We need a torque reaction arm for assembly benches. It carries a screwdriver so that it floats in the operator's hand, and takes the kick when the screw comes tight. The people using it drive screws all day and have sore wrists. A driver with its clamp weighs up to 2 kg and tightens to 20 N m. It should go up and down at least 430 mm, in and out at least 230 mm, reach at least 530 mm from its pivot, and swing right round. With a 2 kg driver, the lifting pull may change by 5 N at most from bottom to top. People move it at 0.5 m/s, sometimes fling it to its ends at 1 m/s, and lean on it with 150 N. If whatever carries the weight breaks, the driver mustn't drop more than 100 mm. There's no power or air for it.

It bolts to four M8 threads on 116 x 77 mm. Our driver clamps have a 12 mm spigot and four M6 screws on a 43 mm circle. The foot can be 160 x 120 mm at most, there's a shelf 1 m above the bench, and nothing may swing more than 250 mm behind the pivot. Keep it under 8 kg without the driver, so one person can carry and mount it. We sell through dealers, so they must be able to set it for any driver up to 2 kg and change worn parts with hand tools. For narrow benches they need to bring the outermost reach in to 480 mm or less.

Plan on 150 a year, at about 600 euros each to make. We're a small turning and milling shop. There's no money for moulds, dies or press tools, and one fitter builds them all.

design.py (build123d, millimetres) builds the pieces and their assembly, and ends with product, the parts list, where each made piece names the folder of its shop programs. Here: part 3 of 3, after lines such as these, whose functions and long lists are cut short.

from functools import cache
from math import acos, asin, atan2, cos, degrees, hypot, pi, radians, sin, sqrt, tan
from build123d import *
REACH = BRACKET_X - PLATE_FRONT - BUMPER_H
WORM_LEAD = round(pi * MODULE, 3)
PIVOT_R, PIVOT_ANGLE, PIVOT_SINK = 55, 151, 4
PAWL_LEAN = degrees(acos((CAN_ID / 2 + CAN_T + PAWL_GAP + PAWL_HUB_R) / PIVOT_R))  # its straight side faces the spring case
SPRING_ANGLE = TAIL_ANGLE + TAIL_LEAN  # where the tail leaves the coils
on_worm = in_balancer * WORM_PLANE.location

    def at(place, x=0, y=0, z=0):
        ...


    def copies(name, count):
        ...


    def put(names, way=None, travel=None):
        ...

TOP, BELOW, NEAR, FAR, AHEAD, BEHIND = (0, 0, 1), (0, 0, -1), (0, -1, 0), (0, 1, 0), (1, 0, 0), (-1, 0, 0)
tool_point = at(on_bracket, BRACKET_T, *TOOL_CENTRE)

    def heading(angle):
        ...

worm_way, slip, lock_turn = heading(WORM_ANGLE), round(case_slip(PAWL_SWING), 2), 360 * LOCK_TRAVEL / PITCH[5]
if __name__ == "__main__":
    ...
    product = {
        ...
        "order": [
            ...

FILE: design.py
            {"group": "arm", "steps": [
                put("Sleeve-1"),
                *[step for k, way in ((1, BELOW), (2, TOP)) for step in (
                    put(f"Ball bush-{k}", way, 55),
                    {"group": f"wiper {k}", "steps": [put(f"Wiper ring-{k}"), put(f"Wiper-{k}", [-v for v in way], 8)]},
                    put(f"@wiper {k}", way, 10))],
                {"group": "plate", "steps": [put("Side plate-1"), put(copies("Plate dowel", 2), FAR, 15)]},
                put("@plate", NEAR, 15),
                put(copies("Plate screw", 4), NEAR, 30),
                put("Reach stop-1", NEAR, 10),
                put(copies("Reach stop screw", 2), FAR, 20),
                {"group": "guide", "steps": [
                    put(["Carriage-1", *copies("Carriage cap", 2), "Rail-1"]),
                    put(["Cap screw-1", "Cap screw-2"], BEHIND, 15),  # the guide comes with its caps screwed on
                    put(["Cap screw-3", "Cap screw-4"], AHEAD, 15)]},
                put("@guide", NEAR, 30),
                put(copies("Carriage screw", 4), FAR, 20),
                put("Reach buffer-1", BEHIND, 25),
                put("Rail stop-1", BEHIND, 20),
                put("Stop screw-1", NEAR, 32),
                put("Bracket dowel-1", NEAR, 12),
                put("Tool bracket-1", NEAR, 70),
                put(copies("Bracket screw", 2), NEAR, 20),
                put("Bumper-1", BEHIND, 10),
                put("Lift clamp-1", FAR, 15)]},
            put("@arm", TOP, 680),
            put("Lift buffer-2", TOP, 510),
            put("Lift stop-1", TOP, 10),
            put("Head journal-1", TOP, 30),
            {"group": "head", "steps": [
                put("Head-1"),
                {"group": "swivel", "steps": [
                    put("Head bush-1"),
                    put(["Bearing inner ring-1", "Bearing outer ring-1"], TOP, 10),
                    put(["Bearing inner ring-4", "Bearing outer ring-4"], BELOW, 10)]},
                put("@swivel", BELOW, 165),
                put("Bush screw-1", BEHIND, 15)]},
            put("@head", TOP, 170),
            put("Top washer-1", TOP, 10),
            put("Top screw-1", TOP, 25),
            {"group": "balancer", "steps": [
                put("Balancer case-1"),
                put(copies("Case dowel", 2), FAR, 10),
                {"group": "reel", "steps": [
                    put("Drum-1"),
                    put(["Bearing inner ring-2", "Bearing outer ring-2"], FAR, 15),
                    put(["Bearing inner ring-3", "Bearing outer ring-3"], NEAR, 10),
                    put("Spindle-1", FAR, 50),
                    put("Key-1", heading(SPRING_ANGLE), 5),
                    put("Worm wheel-1", NEAR, 30),
                    put("Rope sleeve-1", NEAR, 10),
                    put("Rope washer-1", NEAR, 5),
                    put("Rope screw-1", NEAR, 12),
                    {"group": "spring", "steps": [put("Spring case-1"), put("Power spring-1", NEAR, 25)]},
                    put("@spring", FAR, 30),
                    put(copies("Drum screw", 3), FAR, 25),
                    {"group": "pawl", "steps": [put("Pawl-1"), put("Pawl pin-1", NEAR, 12), put("Pawl spring-1", heading(PIVOT_ANGLE - PAWL_LEAN + 180), 14)]},
                    put("@pawl", FAR, 25),
                    put("Pivot screw-1", FAR, 25)]},
                put("@reel", FAR, 45),
                put("Balancer cover-1", FAR, 30),
                put(copies("Cover screw", 4), FAR, 35),
                put("Worm-1", worm_way, 40) | {"lead": WORM_LEAD, "at": at(on_worm)},
                put("Worm clip-1", NEAR, 12),
                put("Lock screw-1", NEAR, 12),
                put("Lug spacer-1", FAR, 12)]},
            put("@balancer", BEHIND, 100),
            put("Cross screw-1", NEAR, 50),
            put("Stay screw-1", FAR, 20),
            {"group": "rope guide", "steps": [put("Rope guide-1"), put("Rope buffer-1", TOP, 28)]},  # both hang on the rope, which has come in through the head's slit
            put("@rope guide", BELOW, 20),
            put("Guide screw-1", FAR, 30),
            put("Eye spacer-1", FAR, 10),
            put("Rope eye-1", FAR, 10),
            put("Anchor screw-1", FAR, 20),
        ],
        "show": [
            {"move": {"column.slide": 400, "reach": -REACH + 20}, "seconds": 1.5},
            {"move": {"column.turn": -50, "reach": -120}, "seconds": 1},
            {"move": {"column.slide": 80}, "seconds": 0.8},
            {"move": {"column.slide": 260}, "seconds": 0.6},
            {"move": {"column.turn": 35, "reach": -20}, "seconds": 1.2},
            {"move": {"column.slide": 80}, "seconds": 0.7},
            {"move": {"column.slide": 0, "column.turn": 0, "reach": 0}, "seconds": 0.8},
        ],
        "drives": [],  # every axis is moved by hand
        "tools": [{"on": "Tool bracket-1", "at": tool_point, "payload_kg": 2}],
        "carries": [{"on": ["Tool bracket-1"], "newtons": 20}],
        "stands": False,
        "mounted": ["Base-1"],
        "spec": {
            "grams": 6000,
            "loads": [{"on": "Tool bracket-1", "newtons": 150, "way": list(BELOW), "at": tool_point},  # a hand leans on the tool, the arm on its buffer
                      {"joint": "spindle", "newton_metres": 3.8}],  # the spring wound tight
        },
    }
